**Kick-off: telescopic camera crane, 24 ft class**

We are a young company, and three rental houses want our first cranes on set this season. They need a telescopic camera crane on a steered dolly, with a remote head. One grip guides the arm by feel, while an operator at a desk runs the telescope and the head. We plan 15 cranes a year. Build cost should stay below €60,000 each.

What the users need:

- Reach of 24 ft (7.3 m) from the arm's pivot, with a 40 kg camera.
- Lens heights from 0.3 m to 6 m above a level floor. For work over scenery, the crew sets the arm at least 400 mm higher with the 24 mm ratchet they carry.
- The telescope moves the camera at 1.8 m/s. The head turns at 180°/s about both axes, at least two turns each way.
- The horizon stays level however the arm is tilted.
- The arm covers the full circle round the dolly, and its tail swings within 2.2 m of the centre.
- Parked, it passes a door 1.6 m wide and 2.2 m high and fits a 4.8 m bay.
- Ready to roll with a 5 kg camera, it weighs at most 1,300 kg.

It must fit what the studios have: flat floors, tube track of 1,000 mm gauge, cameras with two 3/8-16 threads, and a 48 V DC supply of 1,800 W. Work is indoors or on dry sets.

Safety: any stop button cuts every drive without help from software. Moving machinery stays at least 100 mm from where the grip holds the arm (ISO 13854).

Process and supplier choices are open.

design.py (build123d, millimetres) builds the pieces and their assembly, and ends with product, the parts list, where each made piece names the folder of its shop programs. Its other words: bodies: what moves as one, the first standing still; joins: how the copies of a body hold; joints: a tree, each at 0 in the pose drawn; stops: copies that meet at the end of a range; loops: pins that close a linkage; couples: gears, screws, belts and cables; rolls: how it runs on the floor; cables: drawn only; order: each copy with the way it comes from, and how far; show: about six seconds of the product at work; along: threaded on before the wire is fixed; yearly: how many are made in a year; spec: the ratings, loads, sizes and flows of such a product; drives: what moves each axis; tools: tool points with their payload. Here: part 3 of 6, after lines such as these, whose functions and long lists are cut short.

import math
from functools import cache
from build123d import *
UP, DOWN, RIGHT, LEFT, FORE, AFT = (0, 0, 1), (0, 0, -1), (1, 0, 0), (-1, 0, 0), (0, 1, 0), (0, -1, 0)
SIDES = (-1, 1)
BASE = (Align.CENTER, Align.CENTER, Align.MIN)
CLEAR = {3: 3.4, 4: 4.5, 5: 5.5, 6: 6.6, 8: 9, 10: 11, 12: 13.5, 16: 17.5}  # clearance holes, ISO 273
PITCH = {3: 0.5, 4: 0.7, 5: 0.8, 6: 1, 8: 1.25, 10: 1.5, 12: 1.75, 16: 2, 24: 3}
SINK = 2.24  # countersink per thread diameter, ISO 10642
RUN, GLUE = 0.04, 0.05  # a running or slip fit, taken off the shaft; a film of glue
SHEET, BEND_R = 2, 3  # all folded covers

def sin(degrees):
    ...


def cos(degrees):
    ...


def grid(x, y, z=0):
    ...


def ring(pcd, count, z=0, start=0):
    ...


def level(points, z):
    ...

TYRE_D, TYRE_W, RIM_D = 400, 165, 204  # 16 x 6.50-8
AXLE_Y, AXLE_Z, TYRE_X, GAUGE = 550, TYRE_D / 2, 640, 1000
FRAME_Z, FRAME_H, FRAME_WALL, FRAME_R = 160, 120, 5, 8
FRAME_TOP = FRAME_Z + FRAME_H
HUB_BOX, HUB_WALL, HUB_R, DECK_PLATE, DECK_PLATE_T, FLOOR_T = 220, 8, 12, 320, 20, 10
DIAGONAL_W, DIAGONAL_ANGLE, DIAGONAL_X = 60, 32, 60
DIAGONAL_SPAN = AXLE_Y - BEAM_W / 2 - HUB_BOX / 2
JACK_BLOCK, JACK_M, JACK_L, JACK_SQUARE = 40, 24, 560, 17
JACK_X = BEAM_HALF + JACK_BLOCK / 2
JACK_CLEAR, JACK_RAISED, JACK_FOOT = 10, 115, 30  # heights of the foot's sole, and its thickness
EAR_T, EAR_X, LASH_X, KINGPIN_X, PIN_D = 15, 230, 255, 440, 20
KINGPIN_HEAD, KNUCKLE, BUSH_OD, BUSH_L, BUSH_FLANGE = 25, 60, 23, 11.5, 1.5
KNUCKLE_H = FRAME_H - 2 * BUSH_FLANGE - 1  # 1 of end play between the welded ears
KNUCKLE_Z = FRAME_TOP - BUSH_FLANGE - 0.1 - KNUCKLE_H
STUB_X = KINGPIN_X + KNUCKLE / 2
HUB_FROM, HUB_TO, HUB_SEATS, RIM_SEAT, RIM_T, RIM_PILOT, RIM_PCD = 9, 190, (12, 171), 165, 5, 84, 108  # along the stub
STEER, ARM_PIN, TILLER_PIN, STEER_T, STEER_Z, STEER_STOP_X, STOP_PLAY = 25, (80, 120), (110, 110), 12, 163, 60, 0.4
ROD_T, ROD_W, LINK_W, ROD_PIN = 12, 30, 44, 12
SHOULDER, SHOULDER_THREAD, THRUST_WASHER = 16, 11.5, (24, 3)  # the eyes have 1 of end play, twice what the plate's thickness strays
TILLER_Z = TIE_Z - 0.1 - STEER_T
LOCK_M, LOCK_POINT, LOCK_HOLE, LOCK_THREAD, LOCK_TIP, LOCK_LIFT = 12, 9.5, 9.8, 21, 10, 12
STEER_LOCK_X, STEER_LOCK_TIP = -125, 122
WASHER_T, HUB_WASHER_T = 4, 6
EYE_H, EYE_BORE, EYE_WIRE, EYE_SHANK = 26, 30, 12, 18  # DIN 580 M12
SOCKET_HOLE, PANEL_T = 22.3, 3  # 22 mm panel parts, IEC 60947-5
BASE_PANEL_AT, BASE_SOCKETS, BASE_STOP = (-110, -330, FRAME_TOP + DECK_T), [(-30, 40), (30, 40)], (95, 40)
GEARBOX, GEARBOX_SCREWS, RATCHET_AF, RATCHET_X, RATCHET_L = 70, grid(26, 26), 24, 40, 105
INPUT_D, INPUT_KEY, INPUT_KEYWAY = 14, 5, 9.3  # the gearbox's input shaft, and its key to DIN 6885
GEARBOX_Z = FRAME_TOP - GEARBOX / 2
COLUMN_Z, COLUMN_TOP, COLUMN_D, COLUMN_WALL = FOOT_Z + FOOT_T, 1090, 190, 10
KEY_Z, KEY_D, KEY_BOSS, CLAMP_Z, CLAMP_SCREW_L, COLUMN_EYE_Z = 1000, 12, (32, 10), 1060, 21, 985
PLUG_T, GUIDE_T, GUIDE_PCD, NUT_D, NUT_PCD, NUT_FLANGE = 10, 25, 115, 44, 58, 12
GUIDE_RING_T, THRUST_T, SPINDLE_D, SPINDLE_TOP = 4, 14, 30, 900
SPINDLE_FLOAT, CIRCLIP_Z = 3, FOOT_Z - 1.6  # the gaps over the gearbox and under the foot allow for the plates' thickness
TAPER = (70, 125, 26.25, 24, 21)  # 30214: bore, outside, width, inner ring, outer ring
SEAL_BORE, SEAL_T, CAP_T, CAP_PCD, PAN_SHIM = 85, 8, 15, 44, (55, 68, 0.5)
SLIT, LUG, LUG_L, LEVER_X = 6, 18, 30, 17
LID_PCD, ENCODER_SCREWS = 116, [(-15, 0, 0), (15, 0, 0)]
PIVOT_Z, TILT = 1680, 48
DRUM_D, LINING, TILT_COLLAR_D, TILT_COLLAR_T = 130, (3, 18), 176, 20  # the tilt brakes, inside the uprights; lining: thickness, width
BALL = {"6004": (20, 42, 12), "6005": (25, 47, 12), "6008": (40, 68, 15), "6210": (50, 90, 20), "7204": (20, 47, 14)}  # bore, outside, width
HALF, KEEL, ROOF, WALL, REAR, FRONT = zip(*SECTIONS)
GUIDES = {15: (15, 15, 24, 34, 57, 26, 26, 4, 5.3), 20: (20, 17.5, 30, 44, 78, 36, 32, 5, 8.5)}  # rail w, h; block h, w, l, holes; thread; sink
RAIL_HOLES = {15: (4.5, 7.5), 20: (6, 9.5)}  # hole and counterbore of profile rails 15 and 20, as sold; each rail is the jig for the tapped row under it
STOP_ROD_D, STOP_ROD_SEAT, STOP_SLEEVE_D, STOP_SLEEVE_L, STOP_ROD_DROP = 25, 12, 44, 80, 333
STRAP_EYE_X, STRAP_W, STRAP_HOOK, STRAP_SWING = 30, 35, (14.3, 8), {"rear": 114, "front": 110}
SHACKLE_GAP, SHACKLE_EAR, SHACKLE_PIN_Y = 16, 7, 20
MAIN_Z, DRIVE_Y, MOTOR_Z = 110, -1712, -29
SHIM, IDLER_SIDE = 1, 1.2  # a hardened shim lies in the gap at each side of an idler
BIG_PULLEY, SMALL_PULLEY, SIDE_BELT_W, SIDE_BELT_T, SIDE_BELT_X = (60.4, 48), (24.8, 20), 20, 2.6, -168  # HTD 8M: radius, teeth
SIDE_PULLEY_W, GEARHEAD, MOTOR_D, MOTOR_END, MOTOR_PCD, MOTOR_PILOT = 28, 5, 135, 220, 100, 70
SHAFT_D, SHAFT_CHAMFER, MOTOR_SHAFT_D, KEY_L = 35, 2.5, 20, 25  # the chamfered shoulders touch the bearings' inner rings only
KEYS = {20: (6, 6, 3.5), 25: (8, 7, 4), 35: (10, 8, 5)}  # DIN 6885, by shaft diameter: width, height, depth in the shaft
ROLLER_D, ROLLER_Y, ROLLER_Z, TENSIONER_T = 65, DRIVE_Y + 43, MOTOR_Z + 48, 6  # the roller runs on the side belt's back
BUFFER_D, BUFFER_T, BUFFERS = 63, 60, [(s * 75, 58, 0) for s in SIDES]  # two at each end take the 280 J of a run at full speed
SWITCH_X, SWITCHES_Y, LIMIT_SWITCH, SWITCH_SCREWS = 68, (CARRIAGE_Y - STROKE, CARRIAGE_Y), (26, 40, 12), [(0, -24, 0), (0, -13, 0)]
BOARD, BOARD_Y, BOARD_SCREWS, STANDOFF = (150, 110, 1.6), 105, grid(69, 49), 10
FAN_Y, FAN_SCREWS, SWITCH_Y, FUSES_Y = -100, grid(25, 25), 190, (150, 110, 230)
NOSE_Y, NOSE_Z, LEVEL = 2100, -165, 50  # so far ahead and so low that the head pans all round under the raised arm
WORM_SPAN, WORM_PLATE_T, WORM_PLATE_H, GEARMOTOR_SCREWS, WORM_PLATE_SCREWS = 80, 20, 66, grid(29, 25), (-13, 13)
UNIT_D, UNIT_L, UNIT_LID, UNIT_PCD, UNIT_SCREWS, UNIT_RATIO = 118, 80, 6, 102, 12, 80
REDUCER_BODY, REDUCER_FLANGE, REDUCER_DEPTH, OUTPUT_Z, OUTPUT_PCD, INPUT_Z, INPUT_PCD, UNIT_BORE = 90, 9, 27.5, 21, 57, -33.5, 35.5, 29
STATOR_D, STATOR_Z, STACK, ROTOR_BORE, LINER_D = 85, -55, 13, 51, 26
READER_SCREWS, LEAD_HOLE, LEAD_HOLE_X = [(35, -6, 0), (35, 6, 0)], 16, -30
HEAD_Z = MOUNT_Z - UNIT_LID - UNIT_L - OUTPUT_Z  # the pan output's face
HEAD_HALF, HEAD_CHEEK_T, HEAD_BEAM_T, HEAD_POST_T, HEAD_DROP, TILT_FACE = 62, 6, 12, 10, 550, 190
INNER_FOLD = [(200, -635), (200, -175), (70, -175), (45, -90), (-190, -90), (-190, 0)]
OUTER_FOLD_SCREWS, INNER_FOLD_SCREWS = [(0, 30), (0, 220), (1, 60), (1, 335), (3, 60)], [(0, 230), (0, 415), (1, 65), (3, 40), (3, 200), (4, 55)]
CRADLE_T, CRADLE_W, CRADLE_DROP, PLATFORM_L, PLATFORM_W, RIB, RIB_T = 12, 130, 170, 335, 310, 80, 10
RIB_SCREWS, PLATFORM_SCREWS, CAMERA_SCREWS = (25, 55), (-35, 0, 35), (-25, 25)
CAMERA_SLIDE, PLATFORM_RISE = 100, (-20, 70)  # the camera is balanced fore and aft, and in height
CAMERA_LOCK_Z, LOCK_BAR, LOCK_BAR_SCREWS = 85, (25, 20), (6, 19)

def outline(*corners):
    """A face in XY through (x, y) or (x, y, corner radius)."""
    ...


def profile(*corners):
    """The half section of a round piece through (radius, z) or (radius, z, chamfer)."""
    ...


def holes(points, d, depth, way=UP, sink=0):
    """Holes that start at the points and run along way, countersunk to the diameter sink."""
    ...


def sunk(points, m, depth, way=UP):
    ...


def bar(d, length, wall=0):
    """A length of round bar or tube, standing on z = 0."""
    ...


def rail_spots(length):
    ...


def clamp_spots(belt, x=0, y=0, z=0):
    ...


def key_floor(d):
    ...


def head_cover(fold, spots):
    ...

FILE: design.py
def make_head_inner_cover():
    with BuildPart() as cover:
        add(head_cover(INNER_FOLD, INNER_FOLD_SCREWS))
        holes([(INNER_FOLD[0][0], -HEAD_DROP, 0)], UNIT_PCD + 10, SHEET, LEFT)
        holes([(INNER_FOLD[0][0], CAMERA_LOCK_Z - HEAD_DROP, 0)], CLEAR[LOCK_M], SHEET, LEFT)
    return cover.part


def cradle_slots():
    """Where the platform's and the ribs' screws slide: y, lowest and highest z."""
    (down, up), end, ribs = PLATFORM_RISE, CRADLE_T / 2 - CRADLE_DROP, [CRADLE_T - CRADLE_DROP + z for z in RIB_SCREWS]
    return [(y, end + down, end + up) for y in PLATFORM_SCREWS] + [(s * (CRADLE_W / 2 - RIB_T), ribs[0] + down, ribs[1] + up) for s in SIDES]


def make_cradle_plate():
    """x and y are the head's y and z, about the tilt axis; z = 0 faces the camera."""
    half, low, high = CRADLE_W / 2, PLATFORM_RISE[0] - CRADLE_DROP - 5, CAMERA_LOCK_Z + 20
    with BuildPart() as plate:
        with BuildSketch():
            add(outline((-half, low, 5), (half, low, 5), (half, 40, 40), (18, high, 15), (-18, high, 15), (-half, 40, 40)))
            for y, start, end in cradle_slots():
                with Locations((y, (start + end) / 2)):
                    SlotCenterToCenter(end - start, CLEAR[5], rotation=90, mode=Mode.SUBTRACT)
        extrude(amount=CRADLE_T)
        Hole(19)
        holes(ring(OUTPUT_PCD, UNIT_SCREWS), CLEAR[4], CRADLE_T)
        holes([(0, CAMERA_LOCK_Z)], LOCK_M, CRADLE_T)
    return plate.part


def make_camera_platform():
    """The camera's two 3/8-16 screws slide in a slot along the lens."""
    half, middle = CRADLE_W / 2, CRADLE_T - TILT_FACE
    side = [(0, half), (middle + 90, half, 20), (middle + 55, PLATFORM_W / 2, 20), (middle - 55, PLATFORM_W / 2, 20), (middle - 55, half, 20), (-PLATFORM_L, half, 20)]
    with BuildPart() as plate:
        with BuildSketch():
            add(outline(*side, *[(x, -y, *rest) for x, y, *rest in side[::-1]]))
            with Locations((middle, 0)):
                SlotCenterToCenter(2 * (CAMERA_SCREWS[1] + CAMERA_SLIDE), 10, rotation=90, mode=Mode.SUBTRACT)
        extrude(amount=CRADLE_T)
        holes([(0, y, CRADLE_T / 2) for y in PLATFORM_SCREWS], 5, 18, LEFT)
        sunk([(-x, s * (half - RIB_T)) for s in SIDES for x in RIB_SCREWS], 5, CRADLE_T)
    return plate.part


def make_cradle_rib():
    with BuildPart() as rib:
        extrude(outline((0, 0), (RIB, 0), (RIB, 18, 5), (18, RIB, 5), (0, RIB)), RIB_T)
        holes([(x, 0, RIB_T / 2) for x in RIB_SCREWS], 5, 13, FORE)
        holes([(0, y, RIB_T / 2) for y in RIB_SCREWS], 5, 13, RIGHT)
    return rib.part


# ======== Bought parts, drawn simply to their sizes
HEADS = {  # thread: head diameter, height, key
    "Cap": {3: (5.5, 3, 2.5), 4: (7, 4, 3), 5: (8.5, 5, 4), 6: (10, 6, 5), 8: (13, 8, 6), 10: (16, 10, 8), 12: (18, 12, 10), 16: (24, 16, 14)},
    "Button": {3: (5.7, 1.65, 2), 4: (7.6, 2.2, 2.5), 5: (9.5, 2.75, 3), 6: (10.5, 3.3, 4), 8: (14, 4.4, 5)},
    "Sunk": {m: (SINK * m, 0, key) for m, key in ((3, 2), (4, 2.5), (5, 3), (8, 5), (6, 4))}}
SCREW_STANDARD = {"Cap": "ISO4762", "Button": "ISO7380", "Sunk": "ISO10642"}


def turned(*corners):
    with BuildPart() as part:
        revolve(profile(*corners), Axis.Z)
    return part.part


def hexagon(across, z, height, mode=Mode.ADD):
    extrude(Pos(0, 0, z) * Face(Wire.make_polygon(ring(across / cos(30), 6))), height, dir=UP, mode=mode)


@cache
def make_screw(kind, m, length):
    d, high, key = HEADS[kind][m]
    head = {"Cap": [(m / 2, 0), (d / 2, 0), (d / 2, high, m / 10)], "Button": [(m / 2, 0), (d / 2, 0), (d / 2, 0.2 * high), (0.4 * d, 0.65 * high), (0.24 * d + 0.3, high)],
            "Sunk": [(m / 2, (m - d) / 2), (d / 2, 0)]}[kind]
    with BuildPart() as screw:
        revolve(profile((0, -length), (m / 2, -length, 0.4), *head, (0, high)), Axis.Z)
        deep = 0.55 * high if high else 0.4 * m
        hexagon(key, high - deep, deep, Mode.SUBTRACT)
    return screw.part


def make_nut(m, across, height):
    with BuildPart() as nut:
        hexagon(across, 0, height)
        Hole(m / 2)
    return nut.part


def make_lock_nut():
    with BuildPart() as nut:
        add(make_nut(10, 16, 8.4))
        add(turned((5, 8.4), (7.5, 8.4), (7.5, 11.4, 1.1), (5, 11.4)))
    return nut.part


def make_pin(d, length):
    return turned((0, 0), (d / 2, 0, 0.4), (d / 2, length, 0.4), (0, length))


def make_rod(m, length):
    return turned((0, -length), (m / 2, -length, 0.4), (m / 2, 0, 0.4), (0, 0))


def make_set_screw(m, length):
    with BuildPart() as screw:
        add(make_rod(m, length))
        hexagon(m / 2, -m / 2, m / 2, Mode.SUBTRACT)
    return screw.part


def make_ball_ring(size, outer):
    """The balls are drawn as a ridge of the inner ring, which runs in the outer ring's groove."""
    bore, outside, width = BALL[size]
    split, ball = (bore + 0.32 * (outside - bore)) / 2 + 0.03 * outer, 0.2 * (outside - bore)
    edge, ridge = outside / 2 if outer else bore / 2, ball / 2 + 0.03 * outer
    return turned((edge, 0, 0.5), (split, 0), (split, width / 2 - ridge), (split + ball / 2, width / 2 - ridge), (split + ball / 2, width / 2 + ridge), (split, width / 2 + ridge), (split, width), (edge, width, 0.5))


def make_flanged_bush():
    r = (BUSH_OD + 0.04) / 2  # r6
    return turned((PIN_D / 2, BUSH_FLANGE - BUSH_L), (r, BUSH_FLANGE - BUSH_L, 0.3), (r, 0), (15, 0), (15, BUSH_FLANGE), (PIN_D / 2, BUSH_FLANGE))


def make_shoulder_screw():
    tip = -SHOULDER - SHOULDER_THREAD
    with BuildPart() as screw:
        revolve(profile((0, tip), (5, tip, 0.5), (5, -SHOULDER), (5.97, -SHOULDER), (5.97, 0), (9, 0), (9, 8, 1), (0, 8)), Axis.Z)
        hexagon(6, 4, 4, Mode.SUBTRACT)
    return screw.part


def make_thrust_washer():
    return bar(*THRUST_WASHER, (THRUST_WASHER[0] - ROD_PIN) / 2 - 0.1)


def make_tyre():
    r, w, bead = TYRE_D / 2, TYRE_W / 2, RIM_D / 2
    with BuildPart() as tyre:
        with BuildSketch(Plane.XZ):
            add(outline((bead, 20 - w), (bead + 12, 20 - w), (bead + 38, -w, 30), (r, 6 - w, 38), (r, w - 6, 38), (bead + 38, w, 30), (bead + 12, w - 20), (bead, w - 20)))
            with Locations(*[(r, z) for z in (-36, -12, 12, 36)]):
                Rectangle(10, 5, mode=Mode.SUBTRACT)
        revolve(axis=Axis.Z)
    return tyre.part


def make_rim():
    r, w, disc = RIM_D / 2, TYRE_W / 2 - 20, RIM_SEAT + STUB_X - TYRE_X
    with BuildPart() as rim:
        revolve(profile((RIM_PILOT / 2, disc), (r - 6, disc), (r - 4, -w - 3), (r + 11, -w - 3), (r + 11, -w), (r, -w), (r, w), (r + 11, w), (r + 11, w + 3), (r - 4, w + 3),
                        (r - 6, disc + RIM_T), (RIM_PILOT / 2, disc + RIM_T)), Axis.Z)
        holes(ring(RIM_PCD, 4, disc, 45), CLEAR[12], RIM_T)
    return rim.part


def make_jack():
    with BuildPart() as jack:
        revolve(profile((0, 0), (50, 0), (50, 10, 2), (20, 20), (20, JACK_FOOT, 2), (JACK_M / 2, JACK_FOOT), (JACK_M / 2, JACK_L - 25), (0, JACK_L - 25)), Axis.Z)
        with Locations((0, 0, JACK_L - 25)):
            Box(JACK_SQUARE - 0.1, JACK_SQUARE - 0.1, 24.8, align=BASE)
        holes([(0, 0, JACK_L)], 8, 20, DOWN)
    return jack.part


def make_handwheel():
    with BuildPart() as wheel:
        Cylinder(24, 25, align=BASE)
        with BuildSketch(Plane.XZ):
            with Locations((107, 92)):
                RectangleRounded(26, 24, 9)
        revolve(axis=Axis.Z)
        for turn in (20, 140, 260):
            extrude(Rot(0, 0, turn) * Plane.XZ.location * outline((18, 6), (104, 84), (104, 98), (18, 20)), 9, both=True)
        Box(JACK_SQUARE, JACK_SQUARE, 60, mode=Mode.SUBTRACT)
    return wheel.part


def make_eye_bolt(m, shank):
    """DIN 580; the eye's axis lies along x."""
    size = m / 12 if m > 8 else 2 / 3
    with BuildPart() as bolt:
        revolve(profile((0, -shank), (m / 2, -shank, 0.5), (m / 2, 0), (15 * size, 0), (15 * size, 4 * size), (9 * size, 9 * size), (0, 9 * size)), Axis.Z)
        with Locations((0, 0, EYE_H * size)):
            Torus((EYE_BORE + EYE_WIRE) / 2 * size, EYE_WIRE / 2 * size, rotation=(0, 90, 0))
    return bolt.part


def make_shackle():
    """Its bow lies round the wire of the dolly's eye, which runs along x through the origin."""
    half = SHACKLE_GAP / 2
    with BuildPart() as bow:
        with BuildSketch(Plane.YZ):
            with Locations((half - EYE_WIRE / 2 - 0.3 + SHACKLE_PIN_Y, 0)):
                SlotCenterToCenter(2 * SHACKLE_PIN_Y, SHACKLE_GAP + 12)
                SlotCenterToCenter(2 * SHACKLE_PIN_Y, SHACKLE_GAP, mode=Mode.SUBTRACT)
        extrude(amount=3, both=True)
        split(bisect_by=Plane((0, SHACKLE_PIN_Y, 0), z_dir=AFT))
        for s, d in zip(SIDES, (6, CLEAR[6])):
            with Locations((0, SHACKLE_PIN_Y, s * (half + SHACKLE_EAR / 2))):
                Cylinder(7, SHACKLE_EAR)
                Cylinder(d / 2, SHACKLE_EAR, mode=Mode.SUBTRACT)
    return bow.part


def make_strap(span):
    """A ratchet strap along y. Its sewn loop takes the shackle's pin; its open hook goes along +x into the arm's eye, span away."""
    bar_y, shank = span - STRAP_HOOK[0], -STRAP_HOOK[1]
    hook = [(11, bar_y), (11, bar_y + 7), (shank - 8, bar_y + 7, 6), (shank - 8, span - 52, 4), (4, span - 52), (4, span - 38), (shank, span - 38, 2), (shank, bar_y, 2)]
    with BuildPart() as strap:
        with Locations((0, SHACKLE_PIN_Y)):
            Box(2, 30, SHACKLE_GAP - 1, align=(Align.CENTER, Align.MIN, Align.CENTER))
            Cylinder(5.5, SHACKLE_GAP - 1)
            Hole(3.02)
        extrude(outline(*hook), 3, both=True)
        with Locations((0, span / 2)):
            Box(2, span - 94, STRAP_W)
        with Locations((0, 260)):
            Box(22, 150, STRAP_W + 13)
    return strap.part


def make_gearbox_case():
    with BuildPart() as case:
        Box(GEARBOX, GEARBOX, GEARBOX)
        holes([(0, 0, GEARBOX / 2)], 24.1, GEARBOX / 2 - 20.1, DOWN)
        holes([(-GEARBOX / 2, 0, 0)], INPUT_D + 0.1, GEARBOX / 2 - 20.1, RIGHT)
        Box(40.2, 40.2, 40.2, mode=Mode.SUBTRACT)
        holes(level(GEARBOX_SCREWS, GEARBOX / 2), 6, 14, DOWN)
    return case.part


def mitre_gear(shaft, length):  # drawn as its pitch cone
    return turned((0, 10), (9.8, 10), (17.8, 18), (17.8, 20), (shaft / 2, 20), (shaft / 2, length), (0, length))


def make_gearbox_input():
    with BuildPart() as shaft:
        add(mitre_gear(INPUT_D - RUN, RATCHET_X + 28))
        with Locations((0, 0, RATCHET_X + 3)):
            Box(INPUT_KEY - RUN, INPUT_KEYWAY - 0.3, 22, align=(Align.CENTER, Align.MAX, Align.MIN))
    return shaft.part


def make_gearbox_output():
    with BuildPart() as shaft:
        add(mitre_gear(24, 45))
        with Locations((0, 0, 23)):
            Box(12.05, 12.05, 22, align=BASE, mode=Mode.SUBTRACT)
    return shaft.part


def make_lift_spindle():
    seat, square, shoulder = COLUMN_Z + THRUST_T, GEARBOX_Z + 25, GEARBOX_Z + 45 + SPINDLE_FLOAT
    with BuildPart() as spindle:
        revolve(profile((0, shoulder), (9.98, shoulder, 0.5), (9.98, CIRCLIP_Z - 1.3), (9.5, CIRCLIP_Z - 1.3), (9.5, CIRCLIP_Z), (9.98, CIRCLIP_Z), (9.98, COLUMN_Z), (10, COLUMN_Z + 1), (10, seat),
                        (SPINDLE_D / 2, seat), (SPINDLE_D / 2, SPINDLE_TOP, 2), (0, SPINDLE_TOP)), Axis.Z)
        with Locations((0, 0, square)):
            Box(12, 12, shoulder - square, align=BASE)
    return spindle.part


def make_lift_nut():
    bore, r = SPINDLE_D / 2 + 0.05, NUT_D / 2 - 0.02
    with BuildPart() as nut:
        revolve(profile((bore, -NUT_FLANGE), (36, -NUT_FLANGE), (36, 0), (r, 0), (r, 48, 1), (bore, 48)), Axis.Z)
        holes(ring(NUT_PCD, 4, 0, 45), CLEAR[6], NUT_FLANGE, DOWN)
    return nut.part


def make_key_screw():
    with BuildPart() as screw:
        revolve(profile((0, -35), (KEY_D / 2, -35, 0.5), (KEY_D / 2, -27), (8, -27), (8, 0, 1), (0, 0)), Axis.Z)
        hexagon(8, -7, 7, Mode.SUBTRACT)
    return screw.part


def make_clamping_lever():
    with BuildPart() as lever:
        revolve(profile((0, -40), (5, -40, 0.5), (5, 0), (7.5, 0), (7.5, 10), (9.5, 10), (8.5, 36, 2), (0, 36)), Axis.Z)
        extrude(Plane.XZ * outline((0, 22), (82, 42, 3), (82, 52, 4), (0, 34)), 6, both=True)
    return lever.part


def make_star_knob(m, d, length):
    """With a stud of that length, or tapped through if it is 0."""
    with BuildPart() as knob:
        Cylinder(0.24 * d, 0.35 * d, align=BASE)
        with BuildSketch(Plane.XY.offset(0.35 * d)):
            Circle(d / 2)
            with PolarLocations(0.56 * d, 6):
                Circle(0.15 * d, mode=Mode.SUBTRACT)
        extrude(amount=0.28 * d)
        if length:
            add(make_rod(m, length))
        else:
            Hole(m / 2)
    return knob.part


def make_lock_pin(tip):
    """A star knob whose stud ends in a plain point of that length."""
    with BuildPart() as pin:
        add(make_star_knob(LOCK_M, 40, LOCK_THREAD))
        add(turned((0, -LOCK_THREAD - tip), (LOCK_POINT / 2, -LOCK_THREAD - tip, 1), (LOCK_POINT / 2, -LOCK_THREAD), (0, -LOCK_THREAD)))
    return pin.part


def make_clamp_screw():
    with BuildPart() as screw:
        add(make_screw("Cap", 12, CLAMP_SCREW_L - 3))
        add(turned((0, -CLAMP_SCREW_L), (4, -CLAMP_SCREW_L, 0.5), (4, 3 - CLAMP_SCREW_L), (0, 3 - CLAMP_SCREW_L)))
    return screw.part


def make_brake_lining():
    with BuildPart() as lining:
        add(bar(DRUM_D + 2 * (LINING[0] - GLUE), LINING[1], LINING[0] - GLUE))
        Box(DRUM_D, SLIT, LINING[1], align=(Align.MIN, Align.CENTER, Align.MIN), mode=Mode.SUBTRACT)
    return lining.part


def make_weight_bolt():
    with BuildPart() as bolt:
        add(make_rod(16, 250))
        Cylinder(30, 14, align=BASE)
    return bolt.part


def make_pan_seal():
    lip, r = SEAL_BORE / 2 - 0.2, TAPER[1] / 2
    return turned((lip, 0), (r, 0), (r, SEAL_T), (r - 3, SEAL_T), (r - 3, 3), (lip, 3))


def make_shim(pin):
    return bar(pin + 6, SHIM, 2.95)


def make_stop_sleeve():
    return bar(STOP_SLEEVE_D, STOP_SLEEVE_L, (STOP_SLEEVE_D - STOP_ROD_D + 1) / 2)

def make_axis_encoder():
    with BuildPart() as encoder:
        Cylinder(20, 10, align=BASE)
        Cylinder(7.5, 12)
        holes(ENCODER_SCREWS, CLEAR[3], 10)
    return encoder.part


def rail_section(size, play=0):
    w, h = GUIDES[size][0] / 2 + play, GUIDES[size][1]
    side = [(w, -play), (w, 0.45 * h), (w - 2, 0.58 * h), (w - 2, 0.68 * h), (w, 0.8 * h), (w, h + play)]
    return Plane.YZ * outline(*side, *[(-x, z) for x, z in side[::-1]])


def make_guide_rail(size, length):
    (_, high, *_, sink), (hole, counterbore) = GUIDES[size], RAIL_HOLES[size]
    with BuildPart() as rail:
        extrude(rail_section(size), length / 2, both=True)
        chamfer([edge for end in (0, -1) for edge in rail.edges().group_by(Axis.X)[end].group_by(Axis.Z)[-1]], 1.5)  # lead-in for the blocks
        spots = [(x, 0, high) for x in rail_spots(length)]
        holes(spots, hole, high, DOWN)
        holes(spots, counterbore, sink, DOWN)
    return rail.part


def make_ball_block(size):
    _, _, high, wide, long, along, across, m, _ = GUIDES[size]
    with BuildPart() as block:
        with Locations((0, 0, 4.5)):
            Box(long - 18, wide, high - 4.5, align=BASE)
            Box(long, wide - 1, high - 5.5, align=BASE)
        extrude(rail_section(size, 0.04), long / 2, both=True, mode=Mode.SUBTRACT)
        holes(grid(along / 2, across / 2, high), m, 7, DOWN)
    return block.part


def make_pulley(radius, teeth, width, bore, groove, keyed=False):
    with BuildPart() as pulley:
        with BuildSketch():
            Circle(radius)
            with PolarLocations(radius, teeth):
                Circle(groove, mode=Mode.SUBTRACT)
        extrude(amount=width / 2 - 2, both=True)
        for s in SIDES:
            with Locations((0, 0, s * (width / 2 - 1))):
                Cylinder(radius + groove + 0.7, 2)
        Hole(bore / 2)
        if keyed:
            wide, high, _ = KEYS[bore]
            Box(key_floor(bore) + high + 0.3, wide, width, align=(Align.MIN, Align.CENTER, Align.CENTER), mode=Mode.SUBTRACT)
            holes([(0, bore / 2 - 1, 0)], 6, radius, FORE)
    return pulley.part


def belt_loop(r1, r2, span):
    """The area that a belt encloses round a pulley at the origin and one at x = span."""
    lean = math.degrees(math.asin((r1 - r2) / span))
    a, b = Vector(r1 * sin(lean), r1 * cos(lean)), Vector(span + r2 * sin(lean), r2 * cos(lean))
    c, d = Vector(b.X, -b.Y), Vector(a.X, -a.Y)
    return Face(Wire([Edge.make_line(a, b), Edge.make_three_point_arc(b, (span + r2, 0), c), Edge.make_line(c, d), Edge.make_three_point_arc(d, (-r1, 0), a)]))


def make_belt(r1, r2, span, width, thick):  # the teeth are not drawn
    with BuildPart() as belt:
        extrude(belt_loop(r1 + thick, r2 + thick, span), width / 2, both=True)
        extrude(belt_loop(r1, r2, span), width / 2, both=True, mode=Mode.SUBTRACT)
    return belt.part


def side_belt_loop(off):
    """The area that the side belt encloses, `off` outside its teeth: from the big pulley at the origin, under the roller, to the small one on x."""
    wheels = [(Vector(0, 0), BIG_PULLEY[0] + off), (Vector(MAIN_Z - ROLLER_Z, ROLLER_Y - DRIVE_Y), off - SIDE_BELT_T - ROLLER_D / 2),
              (Vector(MAIN_Z - MOTOR_Z, 0), SMALL_PULLEY[0] + off)]
    runs = []
    for (a, r1), (b, r2) in zip(wheels, wheels[1:] + wheels[:1]):
        out = (b - a).normalized().rotate(Axis.Z, math.degrees(math.acos((r1 - r2) / (b - a).length)))
        runs.append(Edge.make_line(a + out * r1, b + out * r2))
    arcs = [Edge.make_tangent_arc(run @ 1, run % 1, after @ 0) for run, after in zip(runs, runs[1:] + runs[:1])]
    return Face(Wire(runs + arcs))


def make_side_belt():  # the teeth are not drawn
    with BuildPart() as belt:
        extrude(side_belt_loop(SIDE_BELT_T), SIDE_BELT_W / 2, both=True)
        extrude(side_belt_loop(0), SIDE_BELT_W / 2, both=True, mode=Mode.SUBTRACT)
    return belt.part


def make_clamp_plate(belt, channel, tapped):
    pitch, length = round(2 * math.pi * belt[1] / belt[3]), belt[8]
    with BuildPart() as plate:
        Box(belt[5], length, belt[6], align=BASE)
        with GridLocations(1, pitch, 1, length // pitch):
            Box(channel, pitch / 2, pitch / 2, mode=Mode.SUBTRACT)
        holes(clamp_spots(belt), belt[7] if tapped else CLEAR[belt[7]], belt[6])
    return plate.part


def make_key(d):
    wide, high, _ = KEYS[d]
    with BuildPart() as key:
        with BuildSketch():
            SlotOverall(KEY_L, wide)
        extrude(amount=high)
    return key.part


def make_telescope_motor():
    """z = 0 is the gearhead's flange; the tachogenerator and encoder are under the end cap."""
    r, end = MOTOR_D / 2, MOTOR_END + HALF[0]
    with BuildPart() as motor:
        revolve(profile((MOTOR_PILOT / 2 - 0.02, -5, 0.5), (MOTOR_PILOT / 2 - 0.02, 0), (60, 0), (60, 20), (46, 20), (46, 95), (r, 95, 3), (r, end - 62), (r - 2, end - 61), (r, end - 60), (r, end, 4),
                        (0, end), (0, 30), (10.05, 30), (10.05, -5)), Axis.Z)
        holes(ring(MOTOR_PCD, 4), 8, 18)
    return motor.part


def make_motor_shaft():
    low = SIDE_BELT_X - SIDE_PULLEY_W / 2 + HALF[0]
    r, (wide, high, deep) = MOTOR_SHAFT_D / 2, KEYS[MOTOR_SHAFT_D]
    with BuildPart() as shaft:
        add(turned((0, low), (r, low, 0.5), (r, 29.9), (0, 29.9)))
        with Locations((r, 0, SIDE_BELT_X + HALF[0])):
            Box(2 * (high - deep), wide, KEY_L)
    return shaft.part


def make_roller_stud():
    with BuildPart() as stud:
        revolve(profile((0, -TENSIONER_T + 0.3), (5, -TENSIONER_T + 0.3), (5, 0), (8, 0), (8, 4.9), (5, 4.9), (5, 29.1), (8, 29.1), (8, 32), (0, 32)), Axis.Z)
        hexagon(5, 28, 4, Mode.SUBTRACT)
    return stud.part


def make_roller_ring():
    return turned((5.03, 5), (ROLLER_D / 2, 5, 0.5), (ROLLER_D / 2, 29, 0.5), (5.03, 29))


def make_buffer():
    return turned((0, -18), (5, -18, 0.5), (5, 0), (BUFFER_D / 2, 0), (BUFFER_D / 2, BUFFER_T, 3), (0, BUFFER_T))


def make_limit_switch():
    """It senses upward, over the origin; its cable leaves toward -y."""
    with BuildPart() as switch:
        with Locations((0, 9 - LIMIT_SWITCH[1] / 2)):
            Box(*LIMIT_SWITCH, align=BASE)
        sunk(level(SWITCH_SCREWS, LIMIT_SWITCH[2]), 4, LIMIT_SWITCH[2], DOWN)
    return switch.part


def make_module(long, wide, high, screws, m, lip=3):
    """An electronic unit on a base plate with screw holes."""
    clear = 2 * max(abs(p[0]) for p in screws) - 2.4 * m
    with BuildPart() as unit:
        Box(long, wide, lip, align=BASE)
        Box(clear, wide, high, align=BASE)
        chamfer(unit.edges().group_by(Axis.Z)[-1], 1.5)
        holes(screws, m, lip)
    return unit.part


def make_fan():
    with BuildPart() as fan:
        Box(60, 60, 25, align=BASE)
        Hole(28.5)
        Cylinder(13, 25, align=BASE)
        with PolarLocations(20, 7):
            with Locations((0, 0, 12.5)):
                Box(18, 1.2, 20, rotation=(40, 0, 0))
        holes(FAN_SCREWS, 4, 25)
    return fan.part


def make_standoff():
    with BuildPart() as post:
        hexagon(5.5, 0, STANDOFF)
        Hole(1.5)
    return post.part


def make_panel_part(*front):
    """Goes into a 22 mm hole from +z and is held by a nut."""
    return turned((0, -30), (9, -30), (9, -14), (11, -14), (11, 0), *front)


def make_connector():
    return make_panel_part((14, 0), (14, 4), (11, 4), (11, 10), (13.5, 10, 1), (13.5, 26, 1), (10, 26), (9, 42), (0, 42))


def make_gear_motor():
    with BuildPart() as motor:
        Box(70, 62, 6, align=BASE)
        add(turned((0, 0), (28, 0), (28, 65), (26, 66), (26, 160), (22, 161), (22, 185, 2), (0, 185)))
        holes(GEARMOTOR_SCREWS, CLEAR[5], 6)
        holes([(0, 0)], 12.1, 20)
    return motor.part


def make_gear_motor_shaft():
    with BuildPart() as shaft:
        add(turned((0, -36), (5.98, -36, 0.5), (5.98, 19.9), (0, 19.9)))
        with Locations((-5, 0, -36)):
            Box(2, 12, 22, align=(Align.MAX, Align.CENTER, Align.MIN), mode=Mode.SUBTRACT)
    return shaft.part


def make_reducer_housing():
    r = REDUCER_BODY / 2
    with BuildPart() as case:
        revolve(profile((18, -REDUCER_DEPTH), (r - 0.02, -REDUCER_DEPTH, 0.8), (r - 0.02, 0), (57.5, 0), (57.5, REDUCER_FLANGE), (r, REDUCER_FLANGE), (r, OUTPUT_Z - 1, 0.8),
                        (38.1, OUTPUT_Z - 1), (38.1, 2), (18, 2)), Axis.Z)
        holes(ring(UNIT_PCD, UNIT_SCREWS), CLEAR[4], REDUCER_FLANGE)
    return case.part


def make_reducer_output():
    with BuildPart() as output:
        revolve(profile((18, 2.1), (38, 2.1), (38, OUTPUT_Z, 0.5), (18, OUTPUT_Z)), Axis.Z)
        holes(ring(OUTPUT_PCD, UNIT_SCREWS, OUTPUT_Z), 4, 7, DOWN)
    return output.part


def make_reducer_input():
    with BuildPart() as shaft:
        revolve(profile((UNIT_BORE / 2, INPUT_Z), (20.98, INPUT_Z), (20.98, -REDUCER_DEPTH - 0.1), (17.9, -REDUCER_DEPTH - 0.1), (17.9, OUTPUT_Z + 1), (UNIT_BORE / 2, OUTPUT_Z + 1)), Axis.Z)
        holes(ring(INPUT_PCD, 6, INPUT_Z), 3, 4.5)
    return shaft.part


def make_cable_bush(length):
    return bar(LEAD_HOLE + 0.1, length, 1.55)


def make_grommet():
    r = LEAD_HOLE / 2
    return turned((6, -2), (r + 2, -2), (r + 2, 0), (r, 0), (r, SHEET), (r + 1, SHEET), (r, SHEET + 2), (6, SHEET + 2))


def make_encoder_ring():
    return turned((ROTOR_BORE / 2, 0), (30, 0), (30, 6), (ROTOR_BORE / 2, 6))


def make_encoder_reader():
    with BuildPart() as reader:
        with Locations((34.5, 0)):
            Box(8, 18, 13.5, align=BASE)
        holes(READER_SCREWS, 3, 8)
    return reader.part


def make_camera():
    """A box camera with a servo zoom lens, looking along +y."""
    with BuildPart() as camera:
        Box(130, 170, 20, align=BASE)
        with Locations((0, 0, 20)):
            Box(140, 170, 170, align=BASE)
        chamfer(camera.edges().filter_by(Axis.Y).group_by(Axis.Z)[-1], 14)
        with Locations((0, 0, 190)):  # top handle
            Box(26, 150, 55, align=BASE)
            Box(26, 110, 35, align=BASE, mode=Mode.SUBTRACT)
        add(Pos(0, 85, 115) * Rot(-90, 0, 0) * turned((0, 0), (38, 0), (38, 25), (45, 25), (45, 120), (55, 130), (55, 160), (50, 160), (46, 145), (0, 148)))
        with Locations((-58, 150, 95)):  # focus and zoom motors
            Box(34, 80, 60)
        holes([(0, y) for y in CAMERA_SCREWS], 9.5, 12)
    return camera.part


def make_camera_screw():
    with BuildPart() as screw:
        revolve(profile((0, -21), (4.75, -21, 0.5), (4.75, 0), (10, 0), (10, 6, 1), (0, 6)), Axis.Z)
        hexagon(5, 2.5, 3.5, Mode.SUBTRACT)
    return screw.part


def make_cable_clip(d, m, reach, thick, width):
    """Its foot lies on z = 0, with the screw at the origin; the cable runs along y, reach away."""
    with BuildPart() as clip:
        with BuildSketch(Plane.XZ):
            with Locations((reach, d / 2 + thick)):
                Circle(d / 2 + thick)
            with Locations((reach, 0)):
                Rectangle(reach + m + 2, thick, align=(Align.MAX, Align.MIN))
            with Locations((reach, d / 2 + thick)):
                Circle(d / 2, mode=Mode.SUBTRACT)
        extrude(amount=width / 2, both=True)
        holes([(0, 0)], CLEAR[m], thick)
    return clip.part


# ======== Bought units, to their data sheets
THRUST_BALL_BEARING_BORE = 20  # bore of the shaft washer
THRUST_BALL_BEARING_OD = 40  # outside diameter of the housing washer
THRUST_BALL_BEARING_H = 14  # height
THRUST_BALL_BEARING_HB = 22  # bore of the housing washer, clear of the shaft
THRUST_BALL_BEARING_R = 0.6  # smallest corner radius of the washers
THRUST_BALL_BEARING_BALL = 7.938  # ball diameter
THRUST_BALL_BEARING_N = 10  # balls


def thrust_ball_bearing_helper(bore, outside):
    with BuildPart() as washer:
        Cylinder(outside / 2, (THRUST_BALL_BEARING_H - 0.55 * THRUST_BALL_BEARING_BALL) / 2, align=(Align.CENTER, Align.CENTER, Align.MIN))
        Cylinder(bore / 2, THRUST_BALL_BEARING_H, mode=Mode.SUBTRACT)
        fillet(washer.edges().filter_by(GeomType.CIRCLE).group_by(Axis.Z)[0], THRUST_BALL_BEARING_R)
        with Locations((0, 0, THRUST_BALL_BEARING_H / 2 + 0.02 * THRUST_BALL_BEARING_BALL - 0.02)):
            Torus((THRUST_BALL_BEARING_BORE + THRUST_BALL_BEARING_OD) / 4, 0.52 * THRUST_BALL_BEARING_BALL, mode=Mode.SUBTRACT)  # the groove that the balls run in
    return washer.part


def make_thrust_ball_bearing_housing_washer():
    return thrust_ball_bearing_helper(THRUST_BALL_BEARING_HB, THRUST_BALL_BEARING_OD)


def make_thrust_ball_bearing_balls():
    with BuildPart() as balls:
        Cylinder((THRUST_BALL_BEARING_BORE + THRUST_BALL_BEARING_OD) / 4 + 0.58 * THRUST_BALL_BEARING_BALL, 0.35 * THRUST_BALL_BEARING_BALL)  # the cage
        Cylinder((THRUST_BALL_BEARING_BORE + THRUST_BALL_BEARING_OD) / 4 - 0.58 * THRUST_BALL_BEARING_BALL, THRUST_BALL_BEARING_H, mode=Mode.SUBTRACT)
        with PolarLocations((THRUST_BALL_BEARING_BORE + THRUST_BALL_BEARING_OD) / 4, THRUST_BALL_BEARING_N):
            Sphere(THRUST_BALL_BEARING_BALL / 2)
    return Pos(0, 0, THRUST_BALL_BEARING_H / 2) * balls.part


def make_thrust_ball_bearing_shaft_washer():
    return Location((0, 0, THRUST_BALL_BEARING_H), (180, 0, 0)) * thrust_ball_bearing_helper(THRUST_BALL_BEARING_BORE, THRUST_BALL_BEARING_OD - 0.2)


TAPER_ROLLER_BEARING_BORE = 70  # bore
TAPER_ROLLER_BEARING_OD = 125  # outside diameter
TAPER_ROLLER_BEARING_T = 26.25  # width in all, back to back
TAPER_ROLLER_BEARING_B = 24  # width of the inner ring
TAPER_ROLLER_BEARING_CW = 21  # width of the outer ring
TAPER_ROLLER_BEARING_RI = 2  # inner ring: corner radius at the back, smallest
TAPER_ROLLER_BEARING_RO = 1.5  # outer ring: corner radius at the back, smallest
TAPER_ROLLER_BEARING_ROLLER = 12.9  # roller diameter, middle
TAPER_ROLLER_BEARING_N = 20  # rollers
TAPER_ROLLER_BEARING_ANGLE = 15.996  # outer raceway from the axis
TAPER_ROLLER_BEARING_LEAN = 14.144  # roller axis from the shaft's axis
TAPER_ROLLER_BEARING_APEX = -179.922  # height where the cones meet
TAPER_ROLLER_BEARING_S = 199.5  # from there to the roller's middle


def make_taper_roller_bearing_outer_ring():
    slope = math.tan(math.radians(TAPER_ROLLER_BEARING_ANGLE))
    with BuildPart() as ring:
        Cylinder(TAPER_ROLLER_BEARING_OD / 2, TAPER_ROLLER_BEARING_CW, align=(Align.CENTER, Align.CENTER, Align.MIN))
        fillet(ring.edges().filter_by(GeomType.CIRCLE).sort_by(Axis.Z)[0], TAPER_ROLLER_BEARING_RO)
        Cone(0.04 - TAPER_ROLLER_BEARING_APEX * slope, 0.04 + (TAPER_ROLLER_BEARING_CW - TAPER_ROLLER_BEARING_APEX) * slope, TAPER_ROLLER_BEARING_CW, align=(Align.CENTER, Align.CENTER, Align.MIN), mode=Mode.SUBTRACT)
    return ring.part


def make_taper_roller_bearing_inner_ring():
    half = math.radians(TAPER_ROLLER_BEARING_ANGLE - TAPER_ROLLER_BEARING_LEAN)  # the roller's own taper
    slope = math.tan(math.radians(TAPER_ROLLER_BEARING_LEAN) - half)
    long = 0.68 * TAPER_ROLLER_BEARING_B
    low, high = TAPER_ROLLER_BEARING_T - 0.87 * TAPER_ROLLER_BEARING_B, TAPER_ROLLER_BEARING_T - 0.19 * TAPER_ROLLER_BEARING_B  # the raceway lies between two ribs
    r_low, r_high = (low - TAPER_ROLLER_BEARING_APEX) * slope + 0.05, (high - TAPER_ROLLER_BEARING_APEX) * slope + 0.05
    cage = (TAPER_ROLLER_BEARING_BORE + TAPER_ROLLER_BEARING_OD) / 4 + 0.2 * TAPER_ROLLER_BEARING_ROLLER
    flare = 0.41 * TAPER_ROLLER_BEARING_B * math.tan(math.radians(TAPER_ROLLER_BEARING_LEAN))
    with BuildPart() as ring:
        with Locations((0, 0, (low + high) / 2)):
            Cone(cage - flare, cage + flare, 0.82 * TAPER_ROLLER_BEARING_B)
            Cone(cage - flare - 0.12 * TAPER_ROLLER_BEARING_ROLLER, cage + flare - 0.12 * TAPER_ROLLER_BEARING_ROLLER, 0.82 * TAPER_ROLLER_BEARING_B, mode=Mode.SUBTRACT)
        with Locations(*[Rot(0, 0, 360 * k / TAPER_ROLLER_BEARING_N) * Pos(0, 0, TAPER_ROLLER_BEARING_APEX) * Rot(0, TAPER_ROLLER_BEARING_LEAN, 0) * Pos(0, 0, TAPER_ROLLER_BEARING_S) for k in range(TAPER_ROLLER_BEARING_N)]):
            Cone((TAPER_ROLLER_BEARING_S - long / 2) * math.tan(half), (TAPER_ROLLER_BEARING_S + long / 2) * math.tan(half), long)
        with BuildSketch(Plane.XZ):
            Polygon((TAPER_ROLLER_BEARING_BORE / 2, TAPER_ROLLER_BEARING_T - TAPER_ROLLER_BEARING_B), (r_low + 0.12 * TAPER_ROLLER_BEARING_ROLLER, TAPER_ROLLER_BEARING_T - TAPER_ROLLER_BEARING_B), (r_low + 0.12 * TAPER_ROLLER_BEARING_ROLLER, low), (r_low, low), (r_high, high),
                    (r_high + 0.35 * TAPER_ROLLER_BEARING_ROLLER, high), (r_high + 0.35 * TAPER_ROLLER_BEARING_ROLLER, TAPER_ROLLER_BEARING_T), (TAPER_ROLLER_BEARING_BORE / 2, TAPER_ROLLER_BEARING_T), align=None)
        revolve(axis=Axis.Z)
        fillet(ring.edges().filter_by(GeomType.CIRCLE).group_by(Axis.Z)[-1].sort_by(SortBy.RADIUS)[0], TAPER_ROLLER_BEARING_RI)
    return ring.part


FRAMELESS_MOTOR_OD = 85  # stator's outer diameter
FRAMELESS_MOTOR_STACK = 13  # length of the lamination stack
FRAMELESS_MOTOR_LEN = 24.0  # stator's length over both end windings
FRAMELESS_MOTOR_GAP_D = 63  # stator's inner diameter
FRAMELESS_MOTOR_GAP = 0.6  # air gap between rotor and stator
FRAMELESS_MOTOR_BORE = 51  # rotor's bore
FRAMELESS_MOTOR_RIM = 2.2  # bare rim on the stack's end faces, outside the windings
FRAMELESS_MOTOR_SLOTS = 18  # stator slots
FRAMELESS_MOTOR_POLES = 20  # rotor poles
FRAMELESS_MOTOR_HALL = 3  # Hall sensors, hung from a board over the upper windings down to the rotor's magnets; 0 if none
FRAMELESS_MOTOR_BOARD = 2.5  # height that the sensor board adds at +z
FRAMELESS_MOTOR_WIRE = 2  # phase lead's outer diameter


def make_frameless_motor_stack():
    with BuildPart() as stack:
        with Locations((0, 0, FRAMELESS_MOTOR_STACK / 2)):
            Cylinder(FRAMELESS_MOTOR_OD / 2, FRAMELESS_MOTOR_STACK)
            Cylinder(FRAMELESS_MOTOR_GAP_D / 2, FRAMELESS_MOTOR_STACK, mode=Mode.SUBTRACT)
        with Locations((0, 0, FRAMELESS_MOTOR_STACK / 2)):
            with PolarLocations(FRAMELESS_MOTOR_GAP_D / 2, FRAMELESS_MOTOR_SLOTS):
                Box(2.4, 1.2, FRAMELESS_MOTOR_STACK, mode=Mode.SUBTRACT)  # slot mouths between the teeth
    return stack.part


def make_frameless_motor_windings():
    tall = (FRAMELESS_MOTOR_LEN - FRAMELESS_MOTOR_STACK) / 2
    outer, inner = FRAMELESS_MOTOR_OD / 2 - FRAMELESS_MOTOR_RIM, FRAMELESS_MOTOR_GAP_D / 2 + 1.3
    with BuildPart() as windings:
        for z in (-tall / 2, FRAMELESS_MOTOR_STACK + tall / 2):
            with Locations((0, 0, z)):
                Cylinder(outer, tall)
                Cylinder(inner, tall, mode=Mode.SUBTRACT)
        ends = windings.edges().filter_by(GeomType.CIRCLE).group_by(Axis.Z)
        chamfer(ends[0] + ends[-1], tall * 0.3)
        for z in (-tall, FRAMELESS_MOTOR_STACK + tall):
            with Locations((0, 0, z)):
                with PolarLocations((outer + inner) / 2, FRAMELESS_MOTOR_SLOTS):
                    Box(outer - inner + 2, 0.5 + FRAMELESS_MOTOR_OD / 150, tall * 1.5, mode=Mode.SUBTRACT)  # between the coils
    return windings.part


def make_frameless_motor_rotor():
    outer = FRAMELESS_MOTOR_GAP_D / 2 - FRAMELESS_MOTOR_GAP
    with BuildPart() as rotor:
        with Locations((0, 0, FRAMELESS_MOTOR_STACK / 2)):
            Cylinder(outer, FRAMELESS_MOTOR_STACK + 4)  # the magnets stand 2 mm out at each end
            Cylinder(FRAMELESS_MOTOR_BORE / 2, FRAMELESS_MOTOR_STACK + 4, mode=Mode.SUBTRACT)
            with PolarLocations(outer, FRAMELESS_MOTOR_POLES):
                Box((outer - FRAMELESS_MOTOR_BORE / 2) * 1.1, 0.5, FRAMELESS_MOTOR_STACK + 4, mode=Mode.SUBTRACT)  # between the magnets
    return rotor.part


def make_frameless_motor_leads():
    top = (FRAMELESS_MOTOR_LEN + FRAMELESS_MOTOR_STACK) / 2
    mid = (FRAMELESS_MOTOR_OD / 2 - FRAMELESS_MOTOR_RIM + FRAMELESS_MOTOR_GAP_D / 2 + 1.3) / 2
    with BuildPart() as leads:
        for k in (-1, 0, 1):  # three phases; the first 15 mm of about 300
            with Locations(Location((0, 0, 0), (0, 0, 180 + (k + 0.5) * 360 / FRAMELESS_MOTOR_SLOTS)) * Location((mid, 0, top + 7.5))):
                Cylinder(FRAMELESS_MOTOR_WIRE / 2, 15)
        if FRAMELESS_MOTOR_HALL:
            with BuildPart(mode=Mode.ADD):
                with Locations((0, 0, top + 0.6)):
                    Cylinder(mid + 2, 1.2)
                    Cylinder(FRAMELESS_MOTOR_GAP_D / 2 + 0.4, 1.2, mode=Mode.SUBTRACT)
                    Box(FRAMELESS_MOTOR_OD, FRAMELESS_MOTOR_OD, 9, align=(Align.MAX, Align.CENTER, Align.CENTER), mode=Mode.SUBTRACT)
                for k in (-1, 0, 1):  # the sensors reach down beside the magnets' ends, 120 electrical degrees apart
                    with Locations(Location((0, 0, 0), (0, 0, k * 240 / FRAMELESS_MOTOR_POLES)) * Location((FRAMELESS_MOTOR_GAP_D / 2 + 0.65, 0, FRAMELESS_MOTOR_STACK + 0.2))):
                        Box(1, 2.8, top + 0.8 - FRAMELESS_MOTOR_STACK, align=(Align.CENTER, Align.CENTER, Align.MIN))
                for k in (-2, -1, 0, 1, 2):
                    with Locations((mid, k * 1.4, top + FRAMELESS_MOTOR_BOARD / 2)):
                        Box(1.2, 1.2, FRAMELESS_MOTOR_BOARD)  # pads of the five thin sensor leads
    return leads.part


EXTERNAL_CIRCLIP_T = 1.2  # ring thickness
EXTERNAL_CIRCLIP_LUG = 4  # height of the lugs, across the ring
EXTERNAL_CIRCLIP_B = 2.6  # ring's width opposite the gap
EXTERNAL_CIRCLIP_HOLE = 2  # plier holes
EXTERNAL_CIRCLIP_WIDE = 4  # width of a lug, along the ring
EXTERNAL_CIRCLIP_GROOVE = 19  # groove diameter
EXTERNAL_CIRCLIP_GAP = 3.6  # gap between the lugs, fitted


def make_external_circlip_ring():
    inner = EXTERNAL_CIRCLIP_GROOVE / 2  # it sits on the groove's floor
    across = EXTERNAL_CIRCLIP_GAP / 2 + EXTERNAL_CIRCLIP_WIDE / 2  # from the middle to a plier hole
    with BuildPart() as ring:
        with BuildSketch() as flat:
            with Locations((0, 0.2 * EXTERNAL_CIRCLIP_B)):
                Circle(inner + 0.8 * EXTERNAL_CIRCLIP_B)  # off centre: the ring thins towards its lugs
            with Locations((-across, -0.6 * inner), (across, -0.6 * inner)):
                Rectangle(EXTERNAL_CIRCLIP_WIDE, inner + EXTERNAL_CIRCLIP_LUG, align=(Align.CENTER, Align.MAX))
            Circle(inner + EXTERNAL_CIRCLIP_LUG, mode=Mode.INTERSECT)
            Circle(inner, mode=Mode.SUBTRACT)
            Rectangle(EXTERNAL_CIRCLIP_GAP, inner + 2 * EXTERNAL_CIRCLIP_LUG, align=(Align.CENTER, Align.MAX), mode=Mode.SUBTRACT)
            fillet(flat.vertices(), 0.15 * EXTERNAL_CIRCLIP_B)
            down = math.sqrt((inner + EXTERNAL_CIRCLIP_LUG - EXTERNAL_CIRCLIP_HOLE) ** 2 - across**2)
            with Locations((-across, -down), (across, -down)):
                Circle(EXTERNAL_CIRCLIP_HOLE / 2, mode=Mode.SUBTRACT)  # for the pliers
        extrude(amount=EXTERNAL_CIRCLIP_T)
    return ring.part


# ======== Where each copy sits, which body carries it, how it is joined, and the order of assembly
# Every screw that isn't turned in use is set with medium threadlocker
PLACES, BODIES, JOINS, ORDER, SCREWS = {}, {"dolly": []}, [], [], {}
JOINTS, LOOPS, COUPLES = [], [], []
ARM = Pos(0, 0, PIVOT_Z)
NOSE = ARM * Pos(0, NOSE_Y, NOSE_Z)
HEAD = Pos(0, NOSE_Y, HEAD_Z)
CRADLE = HEAD * Pos(0, 0, -HEAD_DROP)
WORLD = Location()
UNSTRAPPED = {f"{end} {side} strap": swing for end, swing in STRAP_SWING.items() for side in ("left", "right")}


def frame(origin, z=UP, x=None):
    return Plane(Vector(origin), x_dir=x, z_dir=z).location


def side_plane(x):
    """Local x, y and z along the product's y, z and x."""
    return Plane.YZ.offset(x).location


def end_plane(y):
    """Local x, y and z along the product's x, z and -y."""
    return Plane.XZ.offset(-y).location


def point(place, p=(0, 0, 0)):
    return [round(v, 4) for v in (place * Pos(Vector(p))).position]


def heading(place, way=UP):
    return [round(v, 6) for v in (place * Pos(Vector(way))).position - place.position]


def copy_of(piece, body, place):
    PLACES.setdefault(piece, []).append(place)
    name = f"{piece}-{len(PLACES[piece])}"
    BODIES.setdefault(body, []).append(name)
    return name


def bring(steps, names, place, way=UP, travel=300):
    steps.append({"put": names, "from": heading(place, way), "travel": travel})


def put(steps, piece, body, place, way=UP, travel=300, **joins):
    """One copy in a step of its own. It comes from way, in its own coordinates; weld=..., press=... name what it is joined to."""
    name = copy_of(piece, body, place)
    bring(steps, [name], place, way, travel)
    JOINS.extend([name, other, kind] for kind, others in joins.items() for other in ([others] if isinstance(others, str) else others))
    return name


def thread_in(steps, piece, body, place):
    name = copy_of(piece, body, place)
    steps.append({"put": [name], "in_place": "threaded"})
    return name


def mount(steps, name, group, place=WORLD, way=UP, travel=400):
    """A group that was built aside."""
    steps.append({"group": name, "steps": group})
    bring(steps, ["@" + name], place, way, travel)


def screw(steps, body, kind, m, length, place, points, out=UP):
    """Screws whose heads bear at the points, and which come from the side out."""
    piece = f"{kind} screw M{m}x{length}"
    SCREWS[piece] = (kind, m, length)
    names = [copy_of(piece, body, place * frame(p, out)) for p in points]
    bring(steps, names, place, out, length + 2)
    return names


def bearing(steps, size, place, inner_body, outer_body, way=UP, travel=100, shaft=None, seat=None):
    """Both rings in one step; they are pressed on the shaft or into the seat that is named."""
    rings = [copy_of(f"Bearing {size} {ring_name}", body, place) for ring_name, body in (("inner", inner_body), ("outer", outer_body))]
    bring(steps, rings, place, way, travel)
    JOINS.extend([ring_name, other, "press"] for ring_name, other in zip(rings, (shaft, seat)) if other)
    return rings


def end_washer(steps, body, place):
    put(steps, "End washer", body, place, travel=30)
    screw(steps, body, "Button", 8, 20, place, [(0, 0, WASHER_T)])


def rod_pivot(steps, body, face):
    """A shoulder screw through a rod's eye into that face, with a bronze washer under its head."""
    put(steps, "Thrust washer", body, face * Pos(0, 0, SHOULDER - THRUST_WASHER[1]), travel=30)
    put(steps, "Shoulder screw", body, face * Pos(0, 0, SHOULDER), travel=35)


def panel_part(steps, piece, body, place, thick=PANEL_T):
    name = put(steps, piece, body, place, travel=40)
    put(steps, "Panel nut", body, place * frame((0, 0, -thick), DOWN), travel=30)
    return name


def joint(name, kind, on, moves, place, way=UP, **more):
    JOINTS.append({"name": name, "type": kind, "on": on, "moves": moves, "at": point(place), "axis": heading(place, way), **more})


def lock_pin(steps, name, piece, on, seat):
    """Screwed down onto its seat, its point locks an axis."""
    put(steps, piece, name, seat * Pos(0, 0, LOCK_LIFT), travel=LOCK_THREAD + STEER_LOCK_TIP if "Long" in piece else 30)
    joint(name, "screw", on, name, seat, pitch=PITCH[LOCK_M], range=[360 * z / PITCH[LOCK_M] for z in (-LOCK_LIFT, LOCK_THREAD + 1 - LOCK_LIFT)], comes_out=True)


def cable_clip(steps, body, place, piece="Cable clip"):
    put(steps, piece, body, place, travel=30)
    screw(steps, body, "Button", 6, 12, place, [(0, 0, 1.5)])


def build_frame(steps):
    """The welded X frame (MAG), with its decks and sockets."""
    box = put(steps, "Hub box", "dolly", Pos(0, 0, FRAME_Z))
    mid, diagonals = FRAME_Z + FRAME_H / 2, []
    for sx, sy, _ in grid(1, 1):
        centre = (sx * (DIAGONAL_X + DIAGONAL_SPAN / 2 * math.tan(math.radians(DIAGONAL_ANGLE))), sy * (HUB_BOX + DIAGONAL_SPAN) / 2, mid)
        diagonals.append(put(steps, "Diagonal", "dolly", frame(centre, (0, 0, sx * sy), (sx * sin(DIAGONAL_ANGLE), sy * cos(DIAGONAL_ANGLE), 0)), RIGHT, weld=box))
    put(steps, "Column plate", "dolly", Pos(0, 0, FRAME_TOP), weld=[box, *diagonals])
    put(steps, "Belly plate", "dolly", Pos(0, 0, FRAME_Z - FLOOR_T), DOWN, weld=[box, *diagonals])
    for k, turn in enumerate((Rot(0, 0, 180), WORLD)):
        axle = turn * Pos(0, AXLE_Y)
        beam = put(steps, "Cross beam", "dolly", axle * Pos(0, 0, mid), FORE, weld=diagonals[k::2])
        for s in SIDES:
            corner = axle * frame((s * KINGPIN_X, 0, 0), UP, (s, 0, 0))
            block = put(steps, "Jack block", "dolly", corner * Pos(JACK_X - KINGPIN_X, 0, FRAME_Z), RIGHT, weld=beam)
            put(steps, "Ear", "dolly", corner * Pos(0, 0, FRAME_TOP), weld=[beam, block])
            put(steps, "Ear", "dolly", corner * Pos(0, 0, FRAME_Z - EAR_T), DOWN, weld=[beam, block])
        put(steps, "Steering post", "dolly", axle * Pos(0, 0, FRAME_Z), DOWN, weld=beam)
        if k == 0:
            put(steps, "Steering stop", "dolly", axle * Pos(STEER_STOP_X, 0, TILLER_Z), DOWN, weld=beam)
        put(steps, "Deck", "dolly", turn * Pos(0, 0, FRAME_TOP), weld=[beam, *diagonals[k::2]])
    panel = frame(BASE_PANEL_AT, AFT, RIGHT)
    put(steps, "Socket panel", "dolly", panel, FORE, weld="Deck-1")
    for piece, spot in zip(("Power inlet", "Connector"), BASE_SOCKETS):
        panel_part(steps, piece, "dolly", panel * frame((*spot, 0), DOWN))
    panel_part(steps, "Emergency stop", "dolly", panel * Pos(*BASE_STOP, PANEL_T))


def build_corner(steps, axle, s, name):
    """Knuckle, hub, wheel and jack of one corner."""
    corner, knuckle, wheel, group = axle * Pos(s * KINGPIN_X, 0), name + " knuckle", name + " wheel", []
    outward = corner * frame((0, 0, 0), UP, (s, 0, 0))
    stub_at = outward * frame((KNUCKLE / 2, 0, AXLE_Z), RIGHT, UP)
    block = put(group, "Knuckle", knuckle, outward * Pos(0, 0, KNUCKLE_Z))
    stub = put(group, "Stub axle", knuckle, stub_at, weld=block)
    put(group, "Steering arm", knuckle, corner * frame((0, 0, STEER_Z + STEER_T * (s < 0)), (0, 0, s), (s, 0, 0)), FORE, weld=block)
    put(group, "Flanged bush", knuckle, corner * Pos(0, 0, KNUCKLE_Z + KNUCKLE_H), travel=20, press=block)
    put(group, "Flanged bush", knuckle, corner * frame((0, 0, KNUCKLE_Z), DOWN), travel=20, press=block)
    mount(steps, knuckle, group, outward, RIGHT, 200)
    put(steps, "Kingpin", "dolly", outward * Pos(0, 0, FRAME_TOP + EAR_T), travel=180)
    end_washer(steps, "dolly", corner * frame((0, 0, FRAME_Z - EAR_T), DOWN))
    put(steps, "Eye bolt M12", "dolly", outward * Pos(0, 0, FRAME_TOP + EAR_T + KINGPIN_HEAD), travel=30)
    put(steps, "Eye bolt M12", "dolly", outward * frame((LASH_X - KINGPIN_X, 0, FRAME_TOP + EAR_T), UP, FORE), travel=30)
    group = []
    hub = put(group, "Wheel hub", wheel, stub_at)
    for z, way in zip(HUB_SEATS, (DOWN, UP)):
        if way == UP:
            put(group, "Hub spacer", knuckle, stub_at * Pos(0, 0, HUB_SEATS[0] + BALL["6008"][2]), travel=180)
        bearing(group, "6008", stub_at * Pos(0, 0, z), knuckle, wheel, way, 30, seat=hub)
    mount(steps, name + " hub", group, stub_at, UP, 220)
    end = HUB_SEATS[1] + BALL["6008"][2]
    put(steps, "Hub washer", knuckle, stub_at * Pos(0, 0, end), travel=30)
    screw(steps, knuckle, "Cap", 12, 30, stub_at, [(0, 0, end + HUB_WASHER_T)])
    tyre_at = stub_at * Pos(0, 0, TYRE_X - STUB_X)
    bring(steps, [copy_of(piece, wheel, tyre_at) for piece in ("Tyre", "Rim")], tyre_at, UP, 200)
    screw(steps, wheel, "Cap", 12, 30, stub_at, ring(RIM_PCD, 4, RIM_SEAT + RIM_T, 45))
    joint(name + " kingpin", "hinge", "dolly", knuckle, corner * Pos(0, 0, AXLE_Z))
    joint(wheel, "hinge", knuckle, wheel, Pos(tyre_at.position), RIGHT)
    sole = JACK_RAISED if name == "rear left" else JACK_CLEAR
    jack_at = outward * Pos(JACK_X - KINGPIN_X, 0, sole)
    put(steps, "Jack", name + " jack", jack_at, DOWN, JACK_L)
    if name == "rear left":
        put(steps, "Handwheel", name + " jack", jack_at * Pos(0, 0, JACK_L - 25), travel=40)
        end_washer(steps, name + " jack", jack_at * Pos(0, 0, JACK_L))
    turns = [360 * (z - sole) / PITCH[JACK_M] for z in (0, JACK_RAISED)]
    joint(name + " jack", "screw", "dolly", name + " jack", jack_at * Pos(0, 0, FRAME_TOP - 20 - sole), pitch=PITCH[JACK_M], range=turns)
